## Background
We make electric motors and drives in series. Builders of packaging and handling machines need a 750 W AC servo motor for vertical axes. It must hold its load when the power is off, and drive oil-lubricated gearboxes through a keyed shaft. It runs on our present amplifier and cable sets.

## Goals
- Torque: 2.4 N m rated at 3000 rpm, 7.2 N m peak; top speed 5000 rpm.
- Shaft load: 392 N radial anywhere on the projecting shaft, 147 N thrust either way.
- Brake: hold 2.4 N m without power, grip within 30 ms, release within 100 ms, free play at most 1 degree.
- Position: 17 bits a turn, with turns counted on a battery while the power is off.
- At most 190 mm behind the mounting face, and 4.5 kg.
- 20,000 a year at a works cost of 150 euros or less.

## Constraints
- Mounting: 80 mm square flange, 70 h7 pilot 3 mm high, four M6 bolts on a 90 mm circle.
- Shaft: 19 h6, projecting 40 mm, with a 6 x 6 x 25 key and an M5 thread in the end.
- Amplifier: three-phase 200 V, 4.8 A continuous, 14 A peak. Brake supply: 24 V within 10 %, 15 W at most. Position signals: 5 V, RS-485.
- Three cable plugs (power, brake, signals), each held by two M2 screws.
- Air up to 40 C, mounted on an aluminium plate of 300 x 300 x 12 mm; winding no hotter than 130 C.
- IP65 with the plugs on, except at the shaft passage, which meets splashed oil.
- Coils are wound on our present needle machines; no other winding line will be bought.
- The plant has one clean bench for fine adjustment.

# The design

Positions are measured back from the mounting face.

### Design decisions

**1. Loads to carry.** 2.4 N m at 314 rad/s is 754 W. The worst radial load is 392 N at the tip, 51.5 mm ahead of the front bearing's middle. The brake must hold the full rated torque, since a vertical axis may hang on it.

**2. Strong magnets, because length is short.** The flange section takes 19 mm, the frame 71, the brake housing 49 and the encoder cover 31: 170 in all. The stack gets 45 of this. Ferrite magnets have about a third of neodymium's remanence, so they would need a stack of about 135 and a motor of 260, against the 190 allowed. I choose neodymium, ten poles and twelve slots, with short coils round single teeth.

**3. A closed stator ring for the needle machines.** A hinged core, wound open, packs more copper but needs hinge tooling and another winding line. A closed ring with 2.4 mm slot mouths can be wound by needle. Each tooth gets 37 turns of 0.71 mm wire, four coils in series to a phase. Rated torque should take about 4.5 A, an estimate to be tested. The copper then loses 3 x 4.5² x 0.79 = 48 W cold. Cast epoxy carries this heat out of the coil heads.

**4. Magnets that stay on and run smoothly.** At 5000 rpm a 4.6 g magnet pulls outward with 0.0046 x 0.019 x 524² = 24 N. A resin-soaked 0.15 glass band holds it, at 10 x 24 / (2π x 0.15 x 22.5) = 11 N/mm². Cogging repeats every 6 degrees with 12 slots and 10 poles, so two magnet rows offset by 3 degrees cancel its main part. The rear pack uses the front pack's sheet, turned over, so one die makes both.

**5. A stator that stays tight in hot aluminium.** From 20 to 110 C the frame outgrows the steel by 74 x 11e-6 x 90 = 0.073 mm. The shrink fit is 0.1 nominal and 0.09 at least, so some grip remains. A resin lug in an 8 mm keyway clocks the stator and locks it if the fit ever loosens.

**6. Three metal sections on four long screws.** The frame is extruded 6063. A casting with 0.7 degrees of draft over 71 mm would lose 0.9 mm from a wall only 3 thick at the stator. The flange and brake housing need bosses and pockets, so they are die-cast A380. Spigots of 75 mm centre the sections. Four M4 screws enter from the rear and end blind, 8 mm deep in the flange. At 60 % of yield they clamp with 4 x 8.78 x 384 = 13.5 kN. With friction of 0.1 at 38 mm radius each joint holds 51 N m, against 7.2.

**7. One bearing locates, one floats.** A 6005 in front is held both ways by a shaft collar, a circlip and a screwed retainer. A 6203 floats at the rear, because frame and shaft expand differently. Their middles are 124 apart, so the tip load gives 392 x 175.6 / 124.1 = 555 N in front and 163 N behind. Two nested wave washers push forward with 200 N, more than the 147 N thrust, so the balls never change sides. The C45 shaft sees 392 x 37 / 673 = 22 N/mm² at its 19 mm shoulder, before notch effects.

**8. The brake sits ahead of the rear bearing.** Behind it, the bearing span would shrink by 41 and the front load grow to about 636 N, with lining dust beside the encoder's glass. In front, the shielded bearing stands between them. Six springs of 35 N squeeze a disc with two lined faces: 210 x 0.3 x 2 x 0.0249 = 3.1 N m. One face would need 420 N of spring for this, more than the 360 N that I expect from the hot magnet.

**9. A brake that lets go, and lets go quickly.** The coil has 1430 turns and 57 ohm. At 21.6 V and 120 C it still gives 21.6 / 79 x 1430 = 390 ampere-turns. The armature lands on the outer pole and stays 0.1 off the inner one, so remanence can't hold it when the current stops. Graded spacers set the 0.2 air gap within 0.02, without adjustment.

The brake has no hand release, so a power cut could leave someone pinned under a vertical axis. Each motor is therefore to get a release box for the machine's cabinet, which isn't in the model yet: eight 3 V lithium cells and a spring-return button, wired between the amplifier and the brake cable. While the button is held, it switches both brake leads from the amplifier to the cells, past the interlock and the emergency stop. Let go, it switches them back and the brake grips. Its label says to sling the load first. The cold coil draws 24 / 57 = 0.42 A, so cells of 1.4 Ah last about three hours at best.

**10. Little play on the hub.** The disc slides on a hexagon 30 across flats with 0.08 play: 2 x 0.04 / 7.5 rad = 0.6 degrees. The armature's notches add 0.1 / 31 rad = 0.2. Sintering scatters too much for this, so the hub's flats are ground.

**11. All fine adjustment at the rear end.** The encoder is optical and goes on near the end, so only one stage needs the clean bench. Its base is centred in the rear bearing's bore. Screws alone would let it shift 0.2 each way and use up over half of the detector board's 0.35 of adjustment. The code disc is centred on the turning shaft. When the power is off, two latches count a ring magnet on the battery.

**12. Sockets that seal and can be wired.** The signal socket is moulded into the encoder cover, which saves a piece and a seal. The power and brake sockets are separate, since their leads are connected during assembly. Power pins of 1.2 at a pitch of 4 leave 2.8 between them. The earth stud screws into bare metal of the frame. The brake leads fold once in the magnet body's slot, and the signal leads loop once above the board, so socket and cover can be lifted off. O-rings of 1 mm cord are squeezed to 0.8 at both body joints.

### Making
- **Flange, brake housing, encoder base:** die-cast with 0.5 stock on turned faces. The housing's brake seat and bearing bore are turned in one holding.
- **Frame:** sawn from a profile that includes the keyway, and bored from both ends.
- **Laminations:** stamped from 0.5 sheet; the stator is welded, the rotor packs are bonded in the die.
- **Shaft:** turned, milled, seal track hardened, journals ground.
- **Brake:** magnet body and hub sintered; armature and plate blanked and ground flat; disc carrier turned and broached.
- **Plastics:** PBT-GF30 for cover, sockets and insulators, PPS-GF40 for the encoder holder, TPE for the caps; all moulded.
- **Contacts and earth stud:** headed from brass, gold plated.
- **Bought:** bearings, FKM oil seal, O-rings, magnets, wire, code disc, electronic components, standard screws and keys.

### Assembly and service
1. Stack, insulate and wind the stator; solder on the connection board, cast the resin and shrink on the frame.
2. Build the rotor on the shaft, band it, and press on the keyed brake hub.
3. Build the brake in its housing, lower it over the hub and press on the rear bearing.
4. Fit front bearing and retainer to the flange, then add the stator. Fit earth stud and power socket, and solder the phase leads through the open rear.
5. Guide the rotor in with its brake. Fit the circlip and the tie screws.
6. Add wave washers, encoder base and brake socket.
7. Align the encoder on the clean bench, plug in its harness and close the cover.
8. Press in the oil seal; add key and caps.

The encoder is reached by four cover screws. The oil seal changes from the front. The brake needs the motor stripped. The release box's cells are renewed every five years and after each use, since flat ones would show only when someone needs them.

### Check
- **Rated torque within 4.8 A:** to be tested; estimate 4.5 A.
- **Peak torque:** to be tested; 14 A gives about 7.2 N m warm, with no margin. If it falls short, the stack must grow into the 20 mm of length still free.
- **5000 rpm:** to be tested.
- **Shaft loads:** met in strength: even tripled for notches, 22 makes 66 N/mm², against about 250 for C45 in rotating bending. Full tip load with constant forward thrust leaves the front bearing only about 10,000 h at 3000 rpm, partly through the preload. This stays open until the buyer names a life; a longer one needs a larger bearing.
- **Brake torque:** 3.1 N m calculated; friction to be tested.
- **Brake times:** to be tested; estimates are 20 ms to grip and 85 ms to release hot. The controller must wait before moving.
- **Brake play:** 0.8 degrees of the 1 allowed, but only at nominal sizes. Hub and carrier need tolerances that keep the hexagon's play under 0.1.
- **Brake power:** met, 26.4² / 57 = 12.2 W at the highest voltage, of 15.
- **Position, battery count and RS-485 signals:** to be tested.
- **Length:** met, 170 of 190 mm.
- **Mass:** estimate 4.0 kg; to be weighed.
- **Mounting, shaft end and plug screws:** the first two are met: 80 flange, 70 pilot, four 6.6 holes on 90; 19 shaft, 40 long, with its key and M5. The signal socket's plain 1.6 holes still need M2 threads or inserts, and all three sockets must be compared with our present plugs.
- **Winding temperature:** to be tested; estimate 115 C. There is no thermistor, so the amplifier must guard against overload.
- **IP65, and oil at the shaft:** to be tested; the oil seal's spring side faces outward, toward the oil.
- **Needle winding, one clean bench:** the bench is met, as only step 7 needs it. For winding, our needles' width must first be checked against the 2.4 slot mouths and 2.2 lanes. Casting, stamping and moulding suit 20,000 a year.
- **Cost:** not costed, and neither is the release box; both are due before release, against the 150 euros. The closed stator ring, the single rotor sheet and the socket moulded into the cover serve it.
- **Opening the brake in a power cut:** open; the release box must be drawn, then tested on a cold and a hot brake, before the motor is released for vertical axes. Each cell must hold 21.6 / 8 = 2.7 V under load.

design.py (build123d, millimetres) builds the pieces and their assembly, and ends with product, the parts list, where each made piece names the folder of its shop programs. Part 1 of 3:

FILE: design.py
"""AC servo motor, 750 W, 80 mm flange, with holding brake, oil seal and keyed shaft."""

import functools
from math import copysign, cos, hypot, radians, sin, tan

from build123d import *


# The motor's own frame: z runs back along the shaft from the mounting face, y is up, x is right as seen from behind.
# A name in _AT is a place along z.

# Outline
FLANGE, FLANGE_R, FLANGE_T = 80, 6, 8
HALF = FLANGE / 2
PILOT_D, PILOT_H = 70, 3  # h7; the usual 80 mm servo flange, for M6 bolts
BOLT_CIRCLE, BOLT_HOLE = 90, 6.6
FLAT, EDGE_R, RELIEF_R = 26.5, 2, 5  # half a flat of the body; the corners are relieved for the M6 heads
FRAME_AT, HOUSING_AT = 19, 90
COVER_AT, LENGTH = 139, 170
FRAME_L, HOUSING_L = HOUSING_AT - FRAME_AT, COVER_AT - HOUSING_AT
STOCK, LEAD_IN = 0.5, 0.5  # machining stock on the die castings; usual chamfer
EDGE_BREAK = 0.3  # round the turned faces of flange, frame and brake housing, and at the mounting holes
FLANGE_DRAFT, HOUSING_DRAFT, MOULD_DRAFT = 1, 0.7, 1

# Body joints: spigot, O-ring, dowel and four tie screws
SPIGOT_D, SPIGOT_L, SPIGOT_PLAY = 75, 5, 0.05
CORD, GROOVE_W, GROOVE_DEPTH, GROOVE_FROM_FACE = 1, 1.3, 0.8, 1.5
TIE_X, TIE_Y, TIE_HOLE, TIE_L = 35.5, 21, 4.5, 128
TIE_WIRE, TIE_ROLLED = 3.55, 14  # the shank stays at the thread's pitch diameter
TIES = [(i * TIE_X, j * TIE_Y) for i in (1, -1) for j in (1, -1)]
DOWEL_XY, DOWEL_D, DOWEL_L = (TIE_Y, -TIE_X), 4, 10
DOWEL_DEPTH, DOWEL_DRILL, DOWEL_PLAY = DOWEL_L / 2 + 1, 3.8, 0.2  # the spigot centres; the dowel only clocks
DOWEL_DRILL_DEPTH = DOWEL_DEPTH + 0.5

# Metric threads: pitch, tap drill, clearance hole
THREADS = {2: (0.4, 1.6, 2.4), 2.5: (0.45, 2.05, 2.9), 3: (0.5, 2.5, 3.4), 4: (0.7, 3.3, 4.5), 5: (0.8, 4.2, 5.5)}
DRILL_POINT = 140
TIE_THREAD, M3_THREAD, SPACER_THREAD, ENCODER_THREAD, TIP_THREAD, STUB_THREAD = 9.5, 7, 8.5, 5.5, 20, 8
SOCKET_THREAD, EAR_THREAD, EARTH_THREAD = 3.2, 3, 4.2  # all blind, so that no hole passes a seal
SPRING_WASHERS = {2: (2.1, 4.4, 0.5), 2.5: (2.6, 5.1, 0.6), 3: (3.1, 6.2, 0.8)}  # DIN 127, pressed flat
EAR_WASHER = (2.2, 5, 0.3)  # ISO 7089 M2
M3_SINK_D = 6.72  # ISO 10642

# Oil seal and bearings (bore, outside, width, inner ring's rim)
SEAL_BORE, SEAL_D, SEAL_W, SEAL_AT = 24, 38, 5, -2.5
FRONT_BEARING, FRONT_BEARING_AT = (25, 47, 12, 32), 5.5  # 6005 C3, locating
REAR_BEARING, REAR_BEARING_AT = (17, 40, 12, 24.4), 129.6  # 6203, floating
FRONT_SEAT_D, REAR_SEAT_D = FRONT_BEARING[1] - 0.02, REAR_BEARING[1] + 0.01  # N7 and H6
SHAFT_CLIP_T, SHAFT_GROOVE_D, SHAFT_GROOVE_W = 1.2, 23.9, 1.3  # DIN 471 25
SEAL_STOP_D, BEARING_STOP_D = 35, 42
RETAINER_AT, RETAINER_D, RETAINER_T, RETAINER_SCREW_R = FRONT_BEARING_AT + FRONT_BEARING[2], 66, 2.5, 28.5
FLANGE_HUB_END = RETAINER_AT - 0.15  # the outer ring stands proud, so that the retainer clamps it
CREEP_RING, CREEP_GROOVE_D, CREEP_GROOVE_W = (39.5, 1.5), 42.4, 2  # an O-ring keeps the floating ring centred and from turning
CREEP_RING_AT = REAR_BEARING_AT + REAR_BEARING[2] / 2
WAVE_H, WAVE_T = 1.5, 0.5  # two washers, nested: 200 N forward, more than the rated thrust of 147 N
WAVE_AT = REAR_BEARING_AT + REAR_BEARING[2]

# Stator: 12 slots
SLOTS, SHEET, LAYERS = 12, 0.5, 90  # stacks are built to their height within half a sheet; the count is nominal
STACK_AT, STACK_L = 28, SHEET * LAYERS
STACK_END = STACK_AT + STACK_L
STATOR_D, STATOR_BORE, SHRINK_FIT = 74, 42, 0.1  # in a K7 seat 0.09 at least, of which 0.015 is left with the frame at 110 C
FRAME_NECK_D = 70  # behind the stack: its stop, and a wall of 5 for the power socket's screws
STATOR_KEYWAY_W, STATOR_KEYWAY_TO = 8, 36.7  # in the neck; a lug of the resin clocks the stator in it and locks it at any temperature
TOOTH_W, SHOE_X, YOKE_X, SLOT_MOUTH, SLOT_R = 5.8, 22.6, 32.5, 2.4, 0.4
WELD_GROOVE_D, WELD_GROOVE_R = 2, 37.3
LINER_T, LINER_PROUD, LINER_PLAY = 0.25, 2, 0.05  # the liners lap the insulators' saddles and cheeks at both ends
SADDLE_W, SADDLE_H, SADDLE_R = TOOTH_W - 2 * LINER_PLAY, 2.8, 0.8
COIL_X, COIL_BORE_W, END_BUILD = (SHOE_X + LINER_T + 0.1, YOKE_X - LINER_T - 0.1), TOOTH_W + 2 * (LINER_T + LINER_PLAY), 3.2
CHEEK_H, NEEDLE_LANE, WIRE_D, COIL_END_XY = 6.5, 2.2, 0.71, (30.5, 2.8)
INNER_CHEEK, OUTER_CHEEK = (1, 8.8), (1.2, 14)
PEG_X, PEG_D, PEG_L, PEG_HOLE = 33, 1.2, 2, 1.4
RESIN_BORE, RESIN_D = 42.4, 69.6
RING_BOARD_D, RING_BOARD_BORE, BOARD_T = 67, 45, 1.6
RING_BOARD_AT = STACK_END + CHEEK_H
COIL_END_HOLE, TERMINAL_HOLE, TERMINAL_R, TERMINAL_H = 1, 1.5, 30.6, 3.5
TERMINAL_ANGLES = {"W": 77, "V": 43, "U": 13}  # each beside the coil end that it feeds

# Rotor: 10 poles in two rows, offset against cogging
POLES, ROW_OFFSET, PACK = 10, 3, LAYERS // 2
ROTOR_D, CORE_FLAT, CORE_BORE, NIB_H = 41, 17.5, 26, 0.7
CORE_KEYWAY_W, CORE_KEYWAY_FLOOR, TAB_PLAY = 3, 12.1, 0.1
BALANCE_RING_D, BALANCE_RING_T = 40, 1.5  # the core's end plates; they are spot-drilled to balance the rotor
CORE_SEAT_AT, CORE_SEAT_END = STACK_AT - BALANCE_RING_T, STACK_END + BALANCE_RING_T
MAGNET_W, MAGNET_L, MAGNET_CROWN_R, MAGNET_PLAY = 10, STACK_L / 2, 16, 0.1
SLEEVE_T = 0.15

# Brake
BRAKE_D, BRAKE_BORE, BRAKE_L, BRAKE_SEAT_AT, BRAKE_SEAT_L = 68, 22.8, 28, 129, 4
POLE_AT = BRAKE_SEAT_AT - BRAKE_L
COIL_GROOVE_D, COIL_GROOVE_DEPTH, LEAD_SLOT_W, LEAD_SLOT_ANGLE = (36, 53), 23.5, 5, 80
BRAKE_PILOT_D, BRAKE_PILOT_L = 67.94, 6
ARMATURE_SHEET, PLATE_SHEET, FACE_GRIND = 5, 4, 0.1
ARMATURE_T, PLATE_T = ARMATURE_SHEET - 2 * FACE_GRIND, PLATE_SHEET - 2 * FACE_GRIND
BRAKE_GAP, LINING_T, CARRIER_T = 0.2, 1.5, 1.5  # graded spacers set the gap within 0.02
RESIDUAL_GAP = 0.1  # the armature lands on the outer pole and stays clear of the inner one, so that it drops as soon as the coil is off
ARMATURE_AT = POLE_AT - BRAKE_GAP - ARMATURE_T
CARRIER_AT = ARMATURE_AT - LINING_T - CARRIER_T
PLATE_AT = CARRIER_AT - LINING_T - PLATE_T
PLATE_BORE, DISC_D, LINING_BORE = 42, 55, 44
CARRIER_BOSS_D, CARRIER_BOSS_L, CARRIER_MOUTH_D, CARRIER_MOUTH_L = 39, 4.5, 35.5, 1  # the boss reaches into the plate's bore and bears on 5 of the hub's flats
SPACER_R, SPACER_D, SPACER_BORE, GUIDE_PLAY = 31, 6, 3.3, 0.1
SPACER_L = POLE_AT - PLATE_AT - PLATE_T
MOUNT_R, MOUNT_BORE_D, MOUNT_BORE_DEPTH = 30.3, 6, 14
SPRING_D, SPRING_WIRE, SPRING_COILS, SPRING_FITTED, SPRING_FREE, SPRING_POCKET_D = 5, 0.9, 12, 17, 21.4, 5.5
SPRING_POCKET_DEPTH = SPRING_FITTED - BRAKE_GAP
# Twelve holes, evenly spaced on both sides of the lead slot
SPACER_ANGLES = [LEAD_SLOT_ANGLE - 15 + 120 * k for k in range(3)]
MOUNT_ANGLES = [a - 60 for a in SPACER_ANGLES]
SPRING_ANGLES = [a + 30 for a in MOUNT_ANGLES + SPACER_ANGLES]
HUB_AF, HUB_CORNER_R, HUB_L, HUB_BORE, HUB_PLAY = 30, 2, 16, 22, 0.08  # 0.6 degrees of play here and 0.2 at the armature's guides
HUB_LEAD_IN, HUB_LAND = 1, 0.2
HUB_AT = ARMATURE_AT - 1 - HUB_L
HUB_KEY, HUB_KEY_DEPTH, HUB_KEYWAY_TO = (6, 14, 4), 2.5, 12.6  # DIN 6885-3 A, the low form for thin hubs: wide, long, high
BOBBIN_L, BOBBIN_WALL, BOBBIN_PLAY = 22.3, 0.9, 0.15
BOBBIN_FILLET, GATE_FLAT = BOBBIN_WALL / 2, 0.3  # a flat across the flanges leaves 0.6 to the groove's wall for the gate's vestige
BOBBIN_AT = POLE_AT + COIL_GROOVE_DEPTH - BOBBIN_L
POTTING_AT = POLE_AT + 0.4  # it stays behind the pole face
WINDING_D, DAM_W = 52.2, 14
BRAKE_LEAD_Y, BRAKE_LEAD_AT = 1.2, BOBBIN_AT + 3  # where the leads pass the dam

# Encoder and its cover
PLATFORM_D, PLATFORM_H = 61.4, 6.5
MOULDED_PLAY = 0.3  # on the diameter: the least where a moulding slips into or over another piece
BASE_AT, BASE_T, BASE_BORE, ENCODER_D, ENCODER_SCREW_R = COVER_AT + PLATFORM_H, 3.5, 15, 58, 25.5
BASE_PILOT_D, BASE_PILOT_L = REAR_SEAT_D - 0.03, BASE_AT - WAVE_AT - WAVE_H - WAVE_T  # the base is the rear bearing's cap, centred in the same bore
BASE_SCREW_R, BASE_SCREW_ANGLES = 24.8, [a - 30 for a in MOUNT_ANGLES]
HOLDER_AT, HOLDER_H, HOLDER_WALL, COLUMN_D, COLUMN_SPIGOT = BASE_AT + BASE_T, 10.5, 1.5, 6, (4.6, 1)
MAIN_BOARD_AT, MAIN_BOARD_D, MAIN_BOARD_BORE, BOARD_SCREW_HOLE = HOLDER_AT + HOLDER_H, 57, 7, 2.7
TRACK_X, PIN_STRIP_X, STRIP_PINS, STRIP_PITCH, STRIP_HOLE = -15.5, -22.5, 6, 1.27, 0.65
DETECTOR_BOARD, DETECTOR_BOARD_X, DETECTOR_BOARD_T = (14, 20), -17.6, 1
DETECTOR_SCREWS, DETECTOR_HOLE = [(-21.5, 7.2), (-21.5, -7.2)], 2.7  # the board shifts 0.35 each way under its M2 screws, to lay the reticle on the tracks
DETECTOR_POCKET, DETECTOR_POCKET_DEPTH = (16, 9.4), 1.5  # under the board's pins and copper
DETECTOR, RETICLE = (5, 6, 0.9), (4, 4, 0.5)
DETECTOR_AT = HOLDER_AT + DETECTOR_BOARD_T
CODE_DISC_D, CODE_DISC_BORE, CODE_DISC_T, OPTICAL_GAP = 36, 12, 1, 0.5
CODE_DISC_AT = DETECTOR_AT + DETECTOR[2] + RETICLE[2] + OPTICAL_GAP
DISC_HUB_AT, DISC_HUB_L, DISC_HUB_FLANGE_D, DISC_HUB_DEPTH = HOLDER_AT + 0.5, 7.5, 18, 6
DISC_PILOT_D = CODE_DISC_BORE - 0.2  # room to centre the disc's tracks on the turning shaft, within 0.003, before its glue is cured
TURN_MAGNET = (10, 14, 2)  # bore, outside, width; two latches on the board count its turns
SHIM = (3, 6, 0.5)  # DIN 988; chosen from 0.1 to 1 to set the optical gap
STUB_D, STUB_AT, STUB_END = 8, DISC_HUB_AT - 1, DISC_HUB_AT + DISC_HUB_DEPTH - SHIM[2]
LED_PITCH, LED_HOLE, LED_SEAT, LED_BOSS_H = 2.54, 0.9, 1.5, 4.5
HEADER_Y, HEADER_PITCH, STRIP_SOCKET_H, LOOP_R = 10, 1.25, 4.4, 20
COVER_R, COVER_WALL, COVER_END_WALL, COVER_END_R = 34, 3, 2.5, 1
COVER_INSET = 0.6  # the cover matches the housing's drafted rear end
GASKET_T, GASKET_SQUEEZED = 2, 1.6
COVER_L = LENGTH - COVER_AT - GASKET_SQUEEZED
EAR, EAR_T = (78.6, 27), 4
COVER_SCREWS = [(i * 36, j * 10) for i in (1, -1) for j in (1, -1)]

# Shaft end: 19 h6 with a DIN 6885 A key and an M5 centre
SHAFT_D, SHAFT_TIP_AT, KEY, KEY_DEPTH, KEY_FROM_TIP, TIP_SINK_D = 19, -40, (6, 25, 6), 3.5, 5, 6.6
KEY_AT = SHAFT_TIP_AT + KEY_FROM_TIP + KEY[1] / 2
ROOT_R, SHAFT_CHAMFER, STUB_SINK_D = 1, 0.3, 4
SEAT_FIT, HUB_FIT, STUB_FIT, KNURL_FIT, KEY_FIT = 0.01, 0.02, 0.02, 0.08, 0.02
# Steps from the tip (diameter, where it ends)
SHAFT_STEPS = [
    (SHAFT_D, -PILOT_H),
    (SEAL_BORE, SEAL_AT + SEAL_W),
    (FRONT_BEARING[0] + SEAT_FIT, RETAINER_AT),
    (30, CORE_SEAT_AT),
    (CORE_BORE + KNURL_FIT, CORE_SEAT_END),
    (24, HUB_AT),
    (HUB_BORE + HUB_FIT, HUB_AT + HUB_L),
    (21.8, REAR_BEARING_AT),
    (REAR_BEARING[0] + SEAT_FIT, WAVE_AT),
    (14, STUB_AT),
    (STUB_D + STUB_FIT, STUB_END),
]

# Sockets: (x, y, z) of the underside's middle, shroud (wide, deep, high), cap height. They stand upright, their own y to the front.
POWER_SOCKET, POWER_BASE, POWER_SHROUD, POWER_CAP_H = (-12, HALF, 79), (27.2, 15.8, 3), (15.4, 12.8, 5.5), 9.8
BRAKE_SOCKET, BRAKE_BASE, BRAKE_SHROUD, BRAKE_CAP_H = (6.2, HALF - 0.4, 102), (14.6, 13, 5.4), (8.8, 8.8, 5.2), 9.1
ENCODER_SOCKET, ENCODER_BASE, ENCODER_SHROUD, ENCODER_CAP_H = (12.8, 37.4, 151), (24.6, 15, 5), (16.6, 9.2, 4.6), 8.6
SHROUD_WALL, SHROUD_R, CAP_WALL, CAP_R, CAP_GRIP = 1.1, 1.8, 1.4, 3, 0.2
# The caps' flanks and pointed roofs: (share of the width, share of the height)
CAP_PROFILE = [(1, 0), (0.995, 0.17), (0.985, 0.34), (0.975, 0.5), (0.935, 0.635), (0.83, 0.735), (0.67, 0.8), (0.5, 0.86), (0.33, 0.925), (0.18, 0.975), (0.04, 1)]
POWER_NOTCH = (7.5, 1, 0.4)  # in the middle of the base's front edge
BRAKE_BASE_X, BRAKE_STEP_H, BRAKE_EAR_H, BRAKE_FLOOR = 2.5, 1.8, 2.8, 2.6
BRAKE_EAR_X, BRAKE_SCREW_X, BRAKE_SCREW_Y, BRAKE_SCREW_SEAT = -8.1, 6.9, 3.3, 3.4
BRAKE_EAR_R, BRAKE_BOSS_R = 3.3, 2.8
POWER_SCREW_X, POWER_SCREW_Y, POWER_SCREW_SEAT, HEAD_BORE_D = 10.6, 3.2, 1.4, 4.2
POWER_SCREWS = [(side * POWER_SCREW_X, -side * POWER_SCREW_Y) for side in (1, -1)]
EAR_SCREW, BRAKE_SOCKET_SCREW = (BRAKE_EAR_X, BRAKE_SCREW_Y), (BRAKE_SCREW_X, -BRAKE_SCREW_Y)
PLUG_INSERT = (2, 3, 3)  # thread, outside, length
POWER_INSERTS = [(x, -y) for x, y in POWER_SCREWS]
BRAKE_INSERTS = [(side * BRAKE_SCREW_X, side * BRAKE_SCREW_Y) for side in (1, -1)]
POWER_WINDOW, POWER_WINDOW_XY, POWER_WINDOW_R, POWER_WINDOW_DEPTH = (12.6, 4.4), (0, -3), 2.1, 11
POWER_SEAL_RECESS, POWER_SEAL_W, POWER_SEAL_T, POWER_SEAL_SQUEEZED = (15.6, 14.2), 1.2, 1, 0.8
PHASE_PITCH, EARTH_PIN, POWER_KEY_X = 4, (0, 3.1), 4  # live metal lies 2.8 or more from the next phase and the frame, along resin of CTI 600
PHASE_PINS = {phase: (POWER_WINDOW_XY[0] + k * PHASE_PITCH, POWER_WINDOW_XY[1]) for phase, k in zip("WVU", (1, 0, -1))}
CHIMNEY_L, CHIMNEY_BORE, CHIMNEY_DRAFT, PHASE_SEAT = 5.2, 2.2, 0.5, 0.5  # each crimp lies deep in a bore of its own
BRAKE_PINS, BRAKE_WINDOW_D, BRAKE_PAD, BRAKE_PAD_X, BRAKE_PAD_R, PILOT_DEPTH = [(1.4, 0), (-1.4, 0)], 6.5, (23.2, 15.2), -0.6, 3.2, 1.2
SIGNAL_PINS = [(2.6 * k, -1.2) for k in range(-2, 3)] + [(2.6 * (k + 0.5), 1.2) for k in range(-2, 2)]
SIGNAL_FLOOR, PLUG_SCREW_X = 2, 10.2
# Pin, crimp barrel, length below and above the seat, the barrel's bore and its depth
POWER_CONTACT, SIGNAL_CONTACT = (1.2, 2, 3.8, 7.5, 1.3, 3.3), (1, 1.3, 5.5, 6, 0.75, 2.2)
COLLAR_D, COLLAR_H, CONTACT_GRIP, POWER_KNURL, SIGNAL_KNURL = 1.8, 0.6, 0.01, (0.5, 2.3), (-2.6, -0.6)
STUD_AF, STUD_HEX_H, STUD_THREAD_L, STUD_H = 4, 1.4, 4, 7.7
STUD_SEAT = SPRING_WASHERS[2.5][2]
STUD_POCKET = (5.4, STUD_SEAT + STUD_HEX_H + 0.2)

BOTTOM = (Align.CENTER, Align.CENTER, Align.MIN)
TOP = (Align.CENTER, Align.CENTER, Align.MAX)


def polar(radius, angle):
    return radius * cos(radians(angle)), radius * sin(radians(angle))


def around(radius, angles):
    return [polar(radius, a) for a in angles]


def turned(x, y, angle):
    a = radians(angle)
    return x * cos(a) - y * sin(a), x * sin(a) + y * cos(a)


def lean(depth, angle):
    return depth * tan(radians(angle))


def half_section(*points):
    """The (radius, z) outline of a round feature."""
    with BuildSketch(Plane.XZ) as section:
        Polygon(*points, align=None)
    return section.sketch


def pad(size, radius, at=(0, 0), plane=Plane.XY):
    with BuildSketch(plane) as outline:
        with Locations(at):
            RectangleRounded(size[0], size[1], radius)
    return outline.sketch


def drill_depth(size, depth):
    """Full-diameter depth of the tap drill under a blind thread; the M2 holes end in thin walls."""
    return depth + (1.6 if size == 2 else 3) * THREADS[size][0]


def blind_hole(core, end, *finished):
    """A drilled hole going down from z = 0, with the drill's point; finished: diameter and depth of its tapped or reamed part."""
    d, depth = finished or (core, 0)
    mouth = [(d / 2, 0), (d / 2, -depth), (core / 2, -depth)] if finished else [(core / 2, 0)]
    with BuildPart() as hole:
        revolve(half_section((0, 0), *mouth, (core / 2, -end), (0, -end - core / 2 / tan(radians(DRILL_POINT / 2)))), Axis.Z)
    return hole.part


def tapped_hole(size, depth):
    return blind_hole(THREADS[size][1], drill_depth(size, depth), size, depth)


def dowel_hole():
    return blind_hole(DOWEL_DRILL, DOWEL_DRILL_DEPTH, DOWEL_D, DOWEL_DEPTH)


def facing_front(z):
    """A plane whose normal points to the shaft's tip."""
    return Plane((0, 0, z), x_dir=(1, 0, 0), z_dir=(0, 0, -1))


def on_top(socket, start=0):
    """The plane that a socket stands on, in a piece whose own z begins at start."""
    return Plane((socket[0], socket[1], socket[2] - start), x_dir=(1, 0, 0), z_dir=(0, 1, 0))


def body_outline(z=0, inset=0):
    with BuildSketch(Plane.XY.offset(z)) as outline:
        Rectangle(FLANGE - 2 * inset, 2 * (FLAT - inset))
        Rectangle(2 * (FLAT - inset), FLANGE - 2 * inset)
        fillet(outline.vertices().filter_by(lambda v: max(abs(v.X), abs(v.Y)) > HALF - 1), EDGE_R)
        fillet(outline.vertices().filter_by(lambda v: hypot(abs(v.X) - FLAT, abs(v.Y) - FLAT) < 1), RELIEF_R)
    return outline.sketch


def face_rim(part, z):
    """The outer edge of the widest face that lies at z."""
    level = part.faces().filter_by(Plane.XY).filter_by_position(Axis.Z, z - 0.01, z + 0.01)
    return max(level, key=lambda face: face.bounding_box().size.X).outer_wire()


def spigot_profile(d, face, way):
    """Outside of a spigot with its O-ring groove, from the joint face to the tip."""
    r, root = (d - SPIGOT_PLAY) / 2, d / 2 - GROOVE_DEPTH
    steps = [(r, 0), (r, GROOVE_FROM_FACE), (root, GROOVE_FROM_FACE), (root, GROOVE_FROM_FACE + GROOVE_W), (r, GROOVE_FROM_FACE + GROOVE_W),
             (r, SPIGOT_L - LEAD_IN), (r - LEAD_IN, SPIGOT_L)]
    return [(x, face + way * z) for x, z in steps]


def ribbed_pocket(inner, outer, floor, top, ribs):
    """Cored pockets between hub and wall; ribs: (angle, width) stand between them."""
    slope = lean(top - floor, 2.5)
    with BuildPart() as pocket:
        revolve(half_section((inner + slope, floor), (outer - slope, floor), (outer, top), (inner, top)), Axis.Z)
        for angle, width in ribs:
            with BuildSketch(Plane.YZ.rotated((0, 0, angle))):
                Polygon((-width / 2 - slope, floor), (width / 2 + slope, floor), (width / 2, top), (-width / 2, top), align=None)
            extrude(amount=HALF, dir=(*polar(1, angle), 0), mode=Mode.SUBTRACT)
        fillet(pocket.edges().filter_by(lambda e: e.center().Z < top - 0.1), 1)
    return pocket.part


def core_pins(places, z0, d0, z1, d1):
    """Tapered pins, d0 across at z0 and d1 at z1."""
    with BuildPart() as pins:
        with Locations(*[(x, y, z0) for x, y in places]):
            Cone(d0 / 2, d1 / 2, z1 - z0, align=BOTTOM)
    return pins.part


# ---------------------------------------------------------------- Body


FREE_LOBES = [(y, x) for x, y in TIES if (y, x) != DOWEL_XY]
RETAINER_SCREWS = around(RETAINER_SCREW_R, range(45, 360, 90))


@functools.cache
def front_flange_casting():
    front, back, tip = -PILOT_H - STOCK, FRAME_AT + STOCK, FRAME_AT + SPIGOT_L + STOCK
    pilot, spigot, hub_end = PILOT_D / 2 + STOCK, SPIGOT_D / 2 + STOCK, FLANGE_HUB_END + STOCK
    seal, seat, waist, stop = [v / 2 - STOCK for v in (SEAL_D, FRONT_BEARING[1], SEAL_STOP_D, BEARING_STOP_D)]
    hub, wall, floor, rib_top = 26.8, 35, 1, 12  # cored from behind, with eight ribs and four bosses
    with BuildPart() as casting:
        extrude(pad((FLANGE, FLANGE), FLANGE_R, plane=Plane.XY.offset(-STOCK)), FLANGE_T + STOCK, taper=FLANGE_DRAFT)
        extrude(body_outline(FLANGE_T, 0.25), back - FLANGE_T, taper=FLANGE_DRAFT)
        revolve(half_section((0, front), (pilot - 0.1, front), (pilot + 0.1, -STOCK), (spigot + 0.1, back), (spigot - 0.1, tip), (0, tip)), Axis.Z)
        revolve(half_section((0, front), (seal + 0.2, front), (seal - 0.15, 2), (waist + 0.1, 2), (waist + 0.2, 5), (stop, 5), (stop + 0.1, 6), (seat - 0.3, 6),
                             (seat + 0.25, hub_end), (hub - 0.4, hub_end), (hub - 0.1, rib_top), (wall + 0.1, rib_top), (wall + 0.5, tip), (0, tip)), Axis.Z, mode=Mode.SUBTRACT)
        add(ribbed_pocket(hub, wall, floor, rib_top, [(a, 2) for a in range(0, 360, 45)]), mode=Mode.SUBTRACT)
        add(core_pins(RETAINER_SCREWS, floor, 7, hub_end, 6.2))
        add(core_pins(FREE_LOBES, 2.5, 4.2, back, 5.4), mode=Mode.SUBTRACT)
        add(core_pins(TIES + [DOWEL_XY], 7.5, 2.6, back, 3.15), mode=Mode.SUBTRACT)
        add(core_pins(around(BOLT_CIRCLE / 2, range(45, 360, 90)), -STOCK, BOLT_HOLE - 1.2, FLANGE_T, BOLT_HOLE - 0.5), mode=Mode.SUBTRACT)
    return casting.part


FLANGE_FRONT_CUT = [(SEAL_STOP_D / 2, SEAL_AT + SEAL_W), (SEAL_D / 2, SEAL_AT + SEAL_W), (SEAL_D / 2, -PILOT_H + 0.6), (SEAL_D / 2 + 0.6, -PILOT_H),
                    (PILOT_D / 2 - LEAD_IN, -PILOT_H), (PILOT_D / 2, -PILOT_H + LEAD_IN), (PILOT_D / 2, 0)]
FLANGE_BORE = [(FRONT_SEAT_D / 2 + LEAD_IN, FLANGE_HUB_END), (FRONT_SEAT_D / 2, FLANGE_HUB_END - LEAD_IN), (FRONT_SEAT_D / 2, FRONT_BEARING_AT),
               (BEARING_STOP_D / 2, FRONT_BEARING_AT), (BEARING_STOP_D / 2, FRONT_BEARING_AT - 1), (SEAL_STOP_D / 2, FRONT_BEARING_AT - 1)]


def make_front_flange():
    tip = FRAME_AT + SPIGOT_L
    with BuildPart() as flange:
        add(front_flange_casting())
        revolve(half_section((0, -5), (FLANGE, -5), (FLANGE, 0), *FLANGE_FRONT_CUT[::-1], *FLANGE_BORE[::-1], (RETAINER_D / 2, FLANGE_HUB_END), (RETAINER_D / 2, tip),
                             *spigot_profile(SPIGOT_D, FRAME_AT, 1)[::-1], (FLANGE, FRAME_AT), (FLANGE, tip + 2), (0, tip + 2)), Axis.Z, mode=Mode.SUBTRACT)
        for z in (0, FRAME_AT):
            chamfer(face_rim(flange.part, z).edges(), EDGE_BREAK)
        with Locations(Plane.XY.offset(FLANGE_HUB_END)), Locations(RETAINER_SCREWS):
            add(tapped_hole(3, M3_THREAD), mode=Mode.SUBTRACT)
        with PolarLocations(BOLT_CIRCLE / 2, 4, 45):
            Hole(BOLT_HOLE / 2)
        chamfer(flange.edges().filter_by(GeomType.CIRCLE).filter_by(lambda e: abs(e.radius - BOLT_HOLE / 2) < 0.01), EDGE_BREAK)
        with Locations(Plane.XY.offset(FRAME_AT)):
            with Locations(TIES):
                add(tapped_hole(4, TIE_THREAD), mode=Mode.SUBTRACT)
            with Locations(DOWEL_XY):
                add(dowel_hole(), mode=Mode.SUBTRACT)
    return flange.part


def make_bearing_retainer():
    with BuildPart() as retainer:
        Cylinder(RETAINER_D / 2, RETAINER_T, align=BOTTOM)
        Hole(BEARING_STOP_D / 2)
        with Locations(Plane.XY.offset(RETAINER_T)), Locations(RETAINER_SCREWS):
            CounterSinkHole(THREADS[3][2] / 2, M3_SINK_D / 2, counter_sink_angle=90)
    return retainer.part


REGISTER_L, STACK_STOP = SPIGOT_L + 0.2, STACK_END - FRAME_AT
# From the front: the flange's register, the stator's seat, the neck; from the rear: the housing's register
FRAME_BORE = [(SPIGOT_D / 2 + 0.3, 0), (SPIGOT_D / 2, 0.8), (SPIGOT_D / 2, REGISTER_L), (STATOR_D / 2, REGISTER_L + 0.8), (STATOR_D / 2, STACK_STOP), (FRAME_NECK_D / 2, STACK_STOP)]
FRAME_REAR_BORE = [(SPIGOT_D / 2 + 0.3, FRAME_L), (SPIGOT_D / 2, FRAME_L - 0.8), (SPIGOT_D / 2, FRAME_L - REGISTER_L), (FRAME_NECK_D / 2, FRAME_L - REGISTER_L)]


def stator_keyway(play=0, z=0):
    """At the bottom, opposite the sockets."""
    return pad((STATOR_KEYWAY_W - play, 5 - play), 0.5, (0, 2.5 - STATOR_KEYWAY_TO), Plane.XY.offset(z))


def make_frame():
    top = on_top(POWER_SOCKET, FRAME_AT)
    with BuildPart() as frame:
        extrude(body_outline(), FRAME_L)
        for z in (0, FRAME_L):
            chamfer(face_rim(frame.part, z).edges(), EDGE_BREAK)
        revolve(half_section((0, 0), *FRAME_BORE, *FRAME_REAR_BORE[::-1], (0, FRAME_L)), Axis.Z, mode=Mode.SUBTRACT)
        extrude(stator_keyway(), FRAME_L, mode=Mode.SUBTRACT)
        with Locations(TIES):
            Hole(TIE_HOLE / 2)
        with Locations(DOWEL_XY), Locations(Plane.XY.offset(FRAME_L), facing_front(0)):
            add(blind_hole(DOWEL_D + DOWEL_PLAY, DOWEL_DEPTH), mode=Mode.SUBTRACT)
        extrude(pad(POWER_WINDOW, POWER_WINDOW_R, POWER_WINDOW_XY, top), -POWER_WINDOW_DEPTH, mode=Mode.SUBTRACT)
        with Locations(top):
            with Locations(POWER_SCREWS):
                add(tapped_hole(2, SOCKET_THREAD), mode=Mode.SUBTRACT)
            with Locations(EARTH_PIN):
                add(tapped_hole(2.5, EARTH_THREAD), mode=Mode.SUBTRACT)
    return frame.part


SEAT_Z, CREEP_GROOVE_Z, PLATFORM_Z = BRAKE_SEAT_AT - HOUSING_AT, CREEP_RING_AT - CREEP_GROOVE_W / 2 - HOUSING_AT, HOUSING_L + PLATFORM_H
BASE_SCREWS = around(BASE_SCREW_R, BASE_SCREW_ANGLES)


@functools.cache
def brake_housing_casting():
    tip, back, end = -SPIGOT_L - STOCK, HOUSING_L + STOCK, PLATFORM_Z + STOCK
    spigot, platform, seat = SPIGOT_D / 2 + STOCK, PLATFORM_D / 2 + STOCK, BRAKE_D / 2 - STOCK
    bore, ledge, rib_top = REAR_BEARING[1] / 2 - STOCK, SEAT_Z - BRAKE_SEAT_L, SEAT_Z - STOCK
    mouth, hub, floor = 35.2, 23.8, HOUSING_L - 3  # cored from both ends, between bosses and ribs
    with BuildPart() as casting:
        extrude(body_outline(-STOCK), back + STOCK, taper=HOUSING_DRAFT)
        revolve(half_section((0, tip), (spigot - 0.1, tip), (spigot + 0.1, -STOCK), (platform + 0.1, back), (platform - 0.1, end), (0, end)), Axis.Z)
        revolve(half_section((0, tip), (mouth, tip), (mouth - 0.7, ledge), (seat + 0.1, ledge), (seat - 0.1, rib_top), (bore + 0.25, rib_top),
                             (bore - 0.35, end), (0, end)), Axis.Z, mode=Mode.SUBTRACT)
        ribs = [(a, 6) for a in MOUNT_ANGLES] + [(a, 2.5) for a in SPACER_ANGLES]
        with Locations(facing_front(0)):
            add(ribbed_pocket(hub, seat - 0.2, -floor, -rib_top, [(-a, w) for a, w in ribs]), mode=Mode.SUBTRACT)
        add(ribbed_pocket(hub - 0.6, platform - 3.2, back, end, [(a, 6) for a in MOUNT_ANGLES + BASE_SCREW_ANGLES]), mode=Mode.SUBTRACT)
        add(core_pins(TIES + FREE_LOBES, -STOCK, 5.8, HOUSING_L / 2, TIE_HOLE), mode=Mode.SUBTRACT)
        add(core_pins(TIES, HOUSING_L / 2, TIE_HOLE, back, 5.1), mode=Mode.SUBTRACT)
        add(core_pins([DOWEL_XY], -STOCK, 3.65, 14, 3.1), mode=Mode.SUBTRACT)
        for x, y in FREE_LOBES + [DOWEL_XY]:
            pin_tip = HOUSING_L / 2 + (-3 if (x, y) == DOWEL_XY else 2)
            add(core_pins([(copysign(19.8, x), copysign(33.6, y))], pin_tip, 4, back, 5.2), mode=Mode.SUBTRACT)
    return casting.part


HOUSING_BORE = [(BRAKE_D / 2 + 0.3, SEAT_Z - BRAKE_SEAT_L), (BRAKE_D / 2 + 0.01, SEAT_Z - BRAKE_SEAT_L + 0.3), (BRAKE_D / 2 + 0.01, SEAT_Z),
                (REAR_SEAT_D / 2 + 0.3, SEAT_Z), (REAR_SEAT_D / 2, SEAT_Z + 0.3)]
HOUSING_REAR_CUT = [(REAR_SEAT_D / 2, PLATFORM_Z - 0.4), (REAR_SEAT_D / 2 + 0.4, PLATFORM_Z), (PLATFORM_D / 2 - LEAD_IN, PLATFORM_Z),
                    (PLATFORM_D / 2, PLATFORM_Z - LEAD_IN), (PLATFORM_D / 2, HOUSING_L)]


def make_brake_housing():
    top = on_top(BRAKE_SOCKET, HOUSING_AT)
    with BuildPart() as housing:
        add(brake_housing_casting())
        revolve(half_section((0, -8), (FLANGE, -8), (FLANGE, 0), *spigot_profile(SPIGOT_D, 0, -1), (BRAKE_D / 2, -SPIGOT_L), *HOUSING_BORE, *HOUSING_REAR_CUT,
                             (FLANGE, HOUSING_L), (FLANGE, PLATFORM_Z + 2), (0, PLATFORM_Z + 2)), Axis.Z, mode=Mode.SUBTRACT)
        for z in (0, HOUSING_L):
            chamfer(face_rim(housing.part, z).edges(), EDGE_BREAK)
        with Locations((0, 0, CREEP_GROOVE_Z)):
            Cylinder(CREEP_GROOVE_D / 2, CREEP_GROOVE_W, align=BOTTOM, mode=Mode.SUBTRACT)
        with Locations(TIES):
            Hole(TIE_HOLE / 2)
        with Locations(DOWEL_XY), Locations(facing_front(0)):
            add(dowel_hole(), mode=Mode.SUBTRACT)
        with Locations(around(MOUNT_R, MOUNT_ANGLES)), Locations(facing_front(SEAT_Z)):
            add(tapped_hole(3, M3_THREAD), mode=Mode.SUBTRACT)
        with Locations(Plane.XY.offset(HOUSING_L)), Locations(COVER_SCREWS):
            add(tapped_hole(3, M3_THREAD), mode=Mode.SUBTRACT)
        with Locations(Plane.XY.offset(PLATFORM_Z)), Locations(around(ENCODER_SCREW_R, MOUNT_ANGLES) + BASE_SCREWS):
            add(tapped_hole(2.5, ENCODER_THREAD), mode=Mode.SUBTRACT)
        extrude(pad(BRAKE_PAD, BRAKE_PAD_R, (BRAKE_PAD_X, 0), top), 1, mode=Mode.SUBTRACT)
        with Locations(top):
            Cylinder(BRAKE_WINDOW_D / 2, 10, align=TOP, mode=Mode.SUBTRACT)
            for xy, depth in ((EAR_SCREW, EAR_THREAD), (BRAKE_SOCKET_SCREW, SOCKET_THREAD)):
                with Locations(xy):
                    add(tapped_hole(2, depth), mode=Mode.SUBTRACT)
    return housing.part


def cover_outline(inset=0):
    """Round, with a pedestal under the socket that is flush with the body's top and flank."""
    half, top = FLAT - COVER_INSET - ENCODER_SOCKET[0] - inset, HALF - COVER_INSET - inset
    with BuildSketch() as outline:
        Circle(COVER_R - inset)
        with Locations((ENCODER_SOCKET[0], 0)):
            Rectangle(2 * half, top, align=(Align.CENTER, Align.MIN))
        fillet(outline.vertices().filter_by(lambda v: 1 < v.Y < top - 1), 1.5 + inset / 3)
        fillet(outline.vertices().group_by(Axis.Y)[-1], 1.5)
    return outline.sketch


@functools.cache
def cover_room():
    with BuildPart() as room:
        extrude(cover_outline(COVER_WALL), COVER_L - COVER_END_WALL, taper=MOULD_DRAFT)
        fillet(room.faces().sort_by(Axis.Z)[-1].edges(), 0.8)
    return room.part


def shroud_room(shroud, top, floor, plane=Plane.XY, key_x=0):
    """The hollow of a socket, with the rib that keys its plug."""
    size = (shroud[0] - 2 * SHROUD_WALL, shroud[1] - 2 * SHROUD_WALL)
    with BuildPart() as room:
        extrude(pad(size, SHROUD_R - SHROUD_WALL + 0.3, plane=plane.offset(top)), top - floor, dir=-plane.z_dir, taper=MOULD_DRAFT)
        extrude(pad((1.4, 1.8), 0.4, (key_x, size[1] / 2), plane.offset(floor)), top - floor, taper=MOULD_DRAFT, mode=Mode.SUBTRACT)
    return room.part


def make_encoder_cover():
    top, base_h = on_top(ENCODER_SOCKET, COVER_AT + GASKET_SQUEEZED), ENCODER_BASE[2]
    with BuildPart() as cover:
        extrude(cover_outline(), COVER_L, taper=MOULD_DRAFT)
        fillet(cover.faces().sort_by(Axis.Z)[-1].edges(), COVER_END_R)
        extrude(pad(EAR, 3.4), EAR_T, taper=MOULD_DRAFT)
        with Locations(COVER_SCREWS):
            Cylinder(2.9, GASKET_SQUEEZED, align=TOP)  # stops that set the gasket's squeeze
            Hole(THREADS[3][2] / 2)
        extrude(pad(ENCODER_BASE, 1.5, plane=top), base_h, taper=MOULD_DRAFT)
        extrude(pad(ENCODER_SHROUD, SHROUD_R, plane=top.offset(base_h)), ENCODER_SHROUD[2], taper=0.6)
        add(shroud_room(ENCODER_SHROUD, base_h + ENCODER_SHROUD[2], SIGNAL_FLOOR, top), mode=Mode.SUBTRACT)
        with Locations(top.offset(SIGNAL_FLOOR)), Locations(SIGNAL_PINS):
            Cylinder((SIGNAL_CONTACT[1] - CONTACT_GRIP) / 2, 5, align=TOP, mode=Mode.SUBTRACT)
        with Locations(top.offset(base_h)), Locations((PLUG_SCREW_X, 0), (-PLUG_SCREW_X, 0)):
            Cylinder(0.8, 4, align=TOP, mode=Mode.SUBTRACT)  # for the cable plug's screws
        add(cover_room(), mode=Mode.SUBTRACT)
    return cover.part


def make_cover_gasket():
    with BuildPart() as gasket:
        extrude(cover_outline(-0.1), GASKET_T)
        extrude(cover_outline(COVER_WALL), GASKET_T, mode=Mode.SUBTRACT)
    return gasket.part


def tie_screw_profile(tip_d):
    """Head as ISO 4762 M4; longer than standard screws are sold."""
    r = TIE_WIRE / 2
    thread = [(tip_d / 2, -TIE_L + TIE_ROLLED), (r, -TIE_L + TIE_ROLLED + 0.3)] if tip_d > TIE_WIRE else []
    return [(0, -TIE_L), (1.5, -TIE_L), (tip_d / 2, -TIE_L + 0.5), *thread, (r, -0.2), (r + 0.2, 0), (3.5, 0), (3.5, 3.6), (3.1, 4), (0, 4)]


def make_tie_screw():
    with BuildPart() as screw:
        revolve(half_section(*tie_screw_profile(4)), Axis.Z)
        with BuildSketch(Plane.XY.offset(4)):
            RegularPolygon(1.5, 6, major_radius=False)
        extrude(amount=-2.2, mode=Mode.SUBTRACT)
    return screw.part


# ---------------------------------------------------------------- Sockets and caps


def make_power_socket():
    base_h, bore_l = POWER_BASE[2], CHIMNEY_L + PHASE_SEAT
    chimney = pad([v - MOULDED_PLAY for v in POWER_WINDOW], POWER_WINDOW_R - MOULDED_PLAY / 2, POWER_WINDOW_XY, Plane.XY.offset(POWER_SEAL_SQUEEZED))
    with BuildPart() as socket:
        extrude(pad(POWER_BASE, 0.8), base_h, taper=MOULD_DRAFT)
        extrude(pad(POWER_SHROUD, SHROUD_R, plane=Plane.XY.offset(base_h)), POWER_SHROUD[2], taper=0.6)
        add(shroud_room(POWER_SHROUD, base_h + POWER_SHROUD[2], base_h, key_x=POWER_KEY_X), mode=Mode.SUBTRACT)
        with Locations((0, POWER_BASE[1] / 2, base_h)):
            Box(*POWER_NOTCH, align=(Align.CENTER, Align.MAX, Align.MAX), mode=Mode.SUBTRACT)
        extrude(pad(POWER_SEAL_RECESS, 2.6), POWER_SEAL_SQUEEZED, mode=Mode.SUBTRACT)
        extrude(chimney, CHIMNEY_L + POWER_SEAL_SQUEEZED, dir=(0, 0, -1), taper=CHIMNEY_DRAFT)
        add(core_pins(PHASE_PINS.values(), -CHIMNEY_L, CHIMNEY_BORE + 2 * lean(bore_l, CHIMNEY_DRAFT), PHASE_SEAT, CHIMNEY_BORE), mode=Mode.SUBTRACT)
        with Locations(*PHASE_PINS.values()):
            Hole((POWER_CONTACT[0] - CONTACT_GRIP) / 2)
        with Locations(EARTH_PIN):
            Cylinder(STUD_POCKET[0] / 2, STUD_POCKET[1], align=BOTTOM, mode=Mode.SUBTRACT)
            Hole(1.05)
        with Locations(Plane.XY.offset(base_h)), Locations(POWER_SCREWS):
            CounterBoreHole(THREADS[2][2] / 2, HEAD_BORE_D / 2, base_h - POWER_SCREW_SEAT, base_h)
        with Locations(POWER_INSERTS):
            Hole(PLUG_INSERT[1] / 2)
    return socket.part


def make_power_seal():
    """A figure of eight: one loop round the window, one round the earth stud, so that the stud's hole leads nowhere."""
    with BuildPart() as seal:
        with BuildSketch():
            for grow, mode in ((POWER_SEAL_W, Mode.ADD), (0, Mode.SUBTRACT)):
                with Locations(POWER_WINDOW_XY):
                    RectangleRounded(*[v + 2 * grow for v in POWER_WINDOW], POWER_WINDOW_R + grow, mode=mode)
                with Locations(EARTH_PIN):
                    Circle(STUD_POCKET[0] / 2 + grow, mode=mode)
        extrude(amount=POWER_SEAL_T)
    return seal.part


def make_brake_socket():
    base_h, ear_l, boss_l = BRAKE_BASE[2], BRAKE_BASE_X - BRAKE_EAR_X + BRAKE_EAR_R, BRAKE_SCREW_X + BRAKE_BOSS_R
    with BuildPart() as socket:
        extrude(pad([v + 0.5 for v in BRAKE_BASE], 2, (BRAKE_BASE_X, 0)), BRAKE_STEP_H, taper=MOULD_DRAFT)
        extrude(pad(BRAKE_BASE, 1.8, (BRAKE_BASE_X, 0)), base_h, taper=MOULD_DRAFT)
        extrude(pad((ear_l, BRAKE_BASE[1]), BRAKE_EAR_R, (BRAKE_BASE_X - ear_l / 2, 0)), BRAKE_EAR_H, taper=MOULD_DRAFT)
        extrude(pad((boss_l, 2 * BRAKE_BOSS_R), BRAKE_BOSS_R - 0.3, (-boss_l / 2, -BRAKE_SCREW_Y)), base_h, taper=MOULD_DRAFT)
        extrude(pad(BRAKE_SHROUD, SHROUD_R, plane=Plane.XY.offset(base_h)), BRAKE_SHROUD[2], taper=0.6)
        add(shroud_room(BRAKE_SHROUD, base_h + BRAKE_SHROUD[2], BRAKE_FLOOR), mode=Mode.SUBTRACT)
        revolve(half_section((3.5, 0), (3.5 + GROOVE_W, 0), (3.5 + GROOVE_W, GROOVE_DEPTH), (3.5, GROOVE_DEPTH)), Axis.Z, mode=Mode.SUBTRACT)
        Cylinder((BRAKE_WINDOW_D - MOULDED_PLAY) / 2, PILOT_DEPTH, align=TOP)
        with Locations(BRAKE_PINS):
            Hole((SIGNAL_CONTACT[1] - CONTACT_GRIP) / 2)
        with Locations(EAR_SCREW):
            Hole(THREADS[2][2] / 2)
        with Locations((*BRAKE_SOCKET_SCREW, base_h)):
            CounterBoreHole(THREADS[2][2] / 2, HEAD_BORE_D / 2, base_h - BRAKE_SCREW_SEAT, base_h)
        with Locations(BRAKE_INSERTS):
            Hole(PLUG_INSERT[1] / 2)
    return socket.part


def cap_room(shroud, height):
    inside = [v - 2 * CAP_GRIP for v in shroud[:2]]
    with BuildPart() as room:
        extrude(pad(inside, SHROUD_R), shroud[2], taper=0.6)
        loft([pad([v - 1.2 for v in inside], 1.4, plane=Plane.XY.offset(shroud[2])), pad((1.5, 1.5), 0.6, plane=Plane.XY.offset(height - 1.6))])
    return room.part


def cap(shroud, height):
    wide, deep = shroud[0] + 2 * CAP_WALL, shroud[1] + 2 * CAP_WALL
    with BuildPart() as part:
        loft([pad((wide * f, deep * f), f * (CAP_R + (0.45 * deep - CAP_R) * (1 - f)), plane=Plane.XY.offset(height * h)) for f, h in CAP_PROFILE])
        add(cap_room(shroud, height), mode=Mode.SUBTRACT)
    return part.part


def make_power_cap():
    return cap(POWER_SHROUD, POWER_CAP_H)


def make_brake_cap():
    return cap(BRAKE_SHROUD, BRAKE_CAP_H)


def make_encoder_cap():
    return cap(ENCODER_SHROUD, ENCODER_CAP_H)


def contact_profile(pin, barrel, below, above, bore, depth, collar=None):
    """A pin with a crimp barrel; it seats on its collar, or on the barrel's shoulder."""
    r = pin / 2
    seat = [(collar / 2, 0), (collar / 2, COLLAR_H), (r, COLLAR_H)] if collar else [(r, 0)]
    return [(0, depth - below), (bore / 2, depth - below), (bore / 2, -below), (barrel / 2, -below), (barrel / 2, 0), *seat, (r, above - 0.5), (r - 0.25, above), (0, above)]


def make_power_contact():
    with BuildPart() as contact:
        revolve(half_section(*contact_profile(*POWER_CONTACT)), Axis.Z)
    return contact.part


def make_signal_contact():
    with BuildPart() as contact:
        revolve(half_section(*contact_profile(*SIGNAL_CONTACT, COLLAR_D)), Axis.Z)
    return contact.part


STUD_PIN = [(0.8, STUD_HEX_H), (0.8, STUD_H - 0.5), (0.5, STUD_H), (0, STUD_H)]


def make_earth_stud():
    """The socket's earth contact, M2.5 on a spring washer into bare metal of the frame."""
    with BuildPart() as stud:
        revolve(half_section((0, -STUD_THREAD_L), (1, -STUD_THREAD_L), (1.25, -STUD_THREAD_L + 0.3), (1.25, 0), *STUD_PIN), Axis.Z)
        with BuildSketch():
            RegularPolygon(STUD_AF / 2, 6, major_radius=False)
        extrude(amount=STUD_HEX_H)
    return stud.part


# ---------------------------------------------------------------- Rotor


def step_chamfer(d, smaller):
    """A low step is all chamfer."""
    rise = (d - smaller) / 2
    return rise if rise < 1.5 * SHAFT_CHAMFER else SHAFT_CHAMFER

def shaft_profile():
    """(radius, z) from the tip; each step's outer edge is chamfered."""
    points, start, last = [], SHAFT_TIP_AT, 0
    for (d, end), following in zip(SHAFT_STEPS, [s[0] for s in SHAFT_STEPS[1:]] + [0]):
        r, before, behind = d / 2, step_chamfer(d, last), step_chamfer(d, following)
        points += [(r - before, start), (r, start + before)] if d > last else [(r, start)]
        points += [(r, end - behind), (r - behind, end)] if d > following else [(r, end)]
        start, last = end, d
    return [p for p, q in zip(points, points[1:] + [(0, 0)]) if hypot(p[0] - q[0], p[1] - q[1]) > 0.001]


def keyway(key, radius, depth, middle):
    with BuildPart() as way:
        with BuildSketch(on_top((0, radius - depth, middle))):
            SlotOverall(key[1], key[0] - KEY_FIT, rotation=90)
        extrude(amount=key[2])
    return way.part


CORE_KEYWAY = (CORE_SEAT_AT + 0.2, CORE_SEAT_END + 2.5)  # it runs out at the seat's rear end


def make_shaft():
    end = SHAFT_STEPS[-1][1]
    with BuildPart() as shaft:
        revolve(half_section((0, SHAFT_TIP_AT), *shaft_profile(), (0, end)), Axis.Z)
        fillet(shaft.edges().filter_by(GeomType.CIRCLE).filter_by(lambda e: abs(e.radius - SHAFT_D / 2) < 0.01).sort_by(Axis.Z)[-1], ROOT_R)
        groove_at, rim = FRONT_BEARING_AT - SHAFT_GROOVE_W, FRONT_BEARING[0] / 2 + 1
        revolve(half_section((SHAFT_GROOVE_D / 2, groove_at), (rim, groove_at), (rim, FRONT_BEARING_AT), (SHAFT_GROOVE_D / 2, FRONT_BEARING_AT)), Axis.Z, mode=Mode.SUBTRACT)
        add(keyway(KEY, SHAFT_D / 2, KEY_DEPTH, KEY_AT), mode=Mode.SUBTRACT)
        add(keyway(HUB_KEY, HUB_BORE / 2, HUB_KEY_DEPTH, HUB_AT + HUB_L / 2), mode=Mode.SUBTRACT)
        with BuildSketch(on_top((0, CORE_KEYWAY_FLOOR, sum(CORE_KEYWAY) / 2))):
            SlotOverall(CORE_KEYWAY[1] - CORE_KEYWAY[0], CORE_KEYWAY_W, rotation=90)
        extrude(amount=CORE_KEYWAY_W, mode=Mode.SUBTRACT)
        with Locations(facing_front(SHAFT_TIP_AT)):
            add(tapped_hole(5, TIP_THREAD), mode=Mode.SUBTRACT)
            Cone(0, TIP_SINK_D / 2, TIP_SINK_D / 2 / tan(radians(30)), align=TOP, mode=Mode.SUBTRACT)
        with Locations((0, 0, end)):
            add(tapped_hole(3, STUB_THREAD), mode=Mode.SUBTRACT)
            Cone(0, STUB_SINK_D / 2, STUB_SINK_D / 2 / tan(radians(30)), align=TOP, mode=Mode.SUBTRACT)
    return shaft.part


def rotor_outline():
    """Ten flats for the magnets, with a nib between each two; they stand half the rows' offset from the tab, and the rear pack is turned over."""
    half = MAGNET_W / 2 + MAGNET_PLAY
    pole = [(CORE_FLAT + NIB_H, -half), (CORE_FLAT, -half), (CORE_FLAT, half), (CORE_FLAT + NIB_H, half)]
    return [turned(x, y, k * 360 / POLES - ROW_OFFSET / 2) for k in range(POLES) for x, y in pole]


def rotor_bore():
    """With the tab that keys a pack to the shaft."""
    with BuildSketch() as bore:
        Circle(CORE_BORE / 2)
        with Locations((0, CORE_KEYWAY_FLOOR + TAB_PLAY)):
            Rectangle(CORE_KEYWAY_W - TAB_PLAY, 2, align=(Align.CENTER, Align.MIN), mode=Mode.SUBTRACT)
    return bore.sketch


def make_rotor_lamination():
    with BuildPart() as lamination:
        with BuildSketch():
            Polygon(*rotor_outline(), align=None)
            add(rotor_bore(), mode=Mode.SUBTRACT)
        extrude(amount=SHEET)
    return lamination.part


def make_balance_ring():
    with BuildPart() as ring:
        Cylinder(BALANCE_RING_D / 2, BALANCE_RING_T, align=BOTTOM)
        Hole(CORE_BORE / 2)
    return ring.part


def make_magnet():
    with BuildPart() as magnet:
        with BuildSketch():
            with Locations((CORE_FLAT, 0)):
                Rectangle(5, MAGNET_W, align=(Align.MIN, Align.CENTER))
            with Locations((ROTOR_D / 2 - MAGNET_CROWN_R, 0)):
                Circle(MAGNET_CROWN_R, mode=Mode.INTERSECT)
        extrude(amount=MAGNET_L)
    return magnet.part


def make_magnet_sleeve():
    with BuildPart() as sleeve:
        Cylinder(ROTOR_D / 2 + SLEEVE_T, STACK_L, align=BOTTOM)
        Hole(ROTOR_D / 2)
    return sleeve.part


# ---------------------------------------------------------------- Stator

HALF_SLOT = 180 / SLOTS


def slot_outline(inset=0, mouth=True):
    """(x, y, corner radius) of the slot above the tooth that lies along +x."""
    shoe, flank, yoke = SHOE_X + inset, TOOTH_W / 2 + inset, YOKE_X - inset
    lip = lambda x: (x, lean(x, HALF_SLOT) - SLOT_MOUTH / 2 / cos(radians(HALF_SLOT)), 0)
    side = ([lip(STATOR_BORE / 2 - 2)] if mouth else []) + [lip(shoe), (shoe, flank, SLOT_R - inset), (yoke, flank, SLOT_R - inset)]
    return side + [(yoke, lean(yoke, HALF_SLOT), 0)] + [(*turned(x, -y, 2 * HALF_SLOT), r) for x, y, r in side[::-1]]


def rounded_polygon(corners):
    with BuildSketch() as shape:
        Polygon(*[c[:2] for c in corners], align=None)
        for x, y, r in corners:
            if r:
                fillet(shape.vertices().sort_by_distance((x, y, 0))[0], r)
    return shape.sketch


def make_stator_lamination():
    with BuildPart() as lamination:
        with BuildSketch():
            Circle((STATOR_D + SHRINK_FIT) / 2)
            Circle(STATOR_BORE / 2, mode=Mode.SUBTRACT)
            with PolarLocations(0, SLOTS):
                add(rounded_polygon(slot_outline()), mode=Mode.SUBTRACT)
            with PolarLocations(WELD_GROOVE_R, SLOTS):
                Circle(WELD_GROOVE_D / 2, mode=Mode.SUBTRACT)
            with PolarLocations(PEG_X, SLOTS):
                Circle(PEG_HOLE / 2, mode=Mode.SUBTRACT)
        extrude(amount=SHEET)
    return lamination.part


def make_slot_liner():
    with BuildPart() as liner:
        with BuildSketch():
            add(rounded_polygon(slot_outline(mouth=False)))
            add(rounded_polygon(slot_outline(LINER_T)), mode=Mode.SUBTRACT)
        extrude(amount=STACK_L + 2 * LINER_PROUD)
    return liner.part


WINDOW_X = (SHOE_X - LINER_PLAY, YOKE_X + LINER_PLAY)
# (footprint, middle)
CHEEKS = [(INNER_CHEEK, (WINDOW_X[0] - INNER_CHEEK[0] / 2, 0)), (OUTER_CHEEK, (WINDOW_X[1] + OUTER_CHEEK[0] / 2, 0))]
WOUND_L = STACK_L + 2 * SADDLE_H


def make_tooth_insulator():
    """Its saddle lies between two liners, its cheeks behind their ends; a peg holds it on the tooth."""
    inner, outer = WINDOW_X
    with BuildPart() as insulator:
        with Locations(((inner + outer) / 2, 0)):
            Box(outer - inner + 0.4, SADDLE_W, SADDLE_H, align=BOTTOM)
            fillet(insulator.edges().filter_by(Axis.X).group_by(Axis.Z)[-1], SADDLE_R)
        for size, middle in CHEEKS:
            extrude(pad(size, 0.3, middle), CHEEK_H, taper=0.6)
        with Locations((PEG_X, 0)):
            Cylinder(PEG_D / 2, PEG_L, align=TOP)
    return insulator.part


def wound_tooth(span):
    """The winding's outside over that span of x, with both wire ends."""
    widths = [(x, 2 * lean(x, HALF_SLOT) - NEEDLE_LANE / cos(radians(HALF_SLOT))) for x in span]
    with BuildPart() as tooth:
        loft([pad((w, WOUND_L + 2 * END_BUILD), SADDLE_R + END_BUILD, (0, STACK_L / 2), Plane.YZ.offset(x)) for x, w in widths], ruled=True)
        with Locations((COIL_END_XY[0], 0, STACK_L + SADDLE_H + 1)), GridLocations(0, 2 * COIL_END_XY[1], 1, 2):
            Cylinder(WIRE_D / 2, CHEEK_H + BOARD_T - SADDLE_H - 0.3, align=BOTTOM)
    return tooth.part


def make_stator_coil():
    """37 turns in four layers, drawn as their room of 28 mm2 a side, which the copper fills to 52 %."""
    with BuildPart() as coil:
        add(wound_tooth(COIL_X))
        extrude(pad((COIL_BORE_W, WOUND_L), SADDLE_R, (0, STACK_L / 2), Plane.YZ), YOKE_X, mode=Mode.SUBTRACT)
    return coil.part
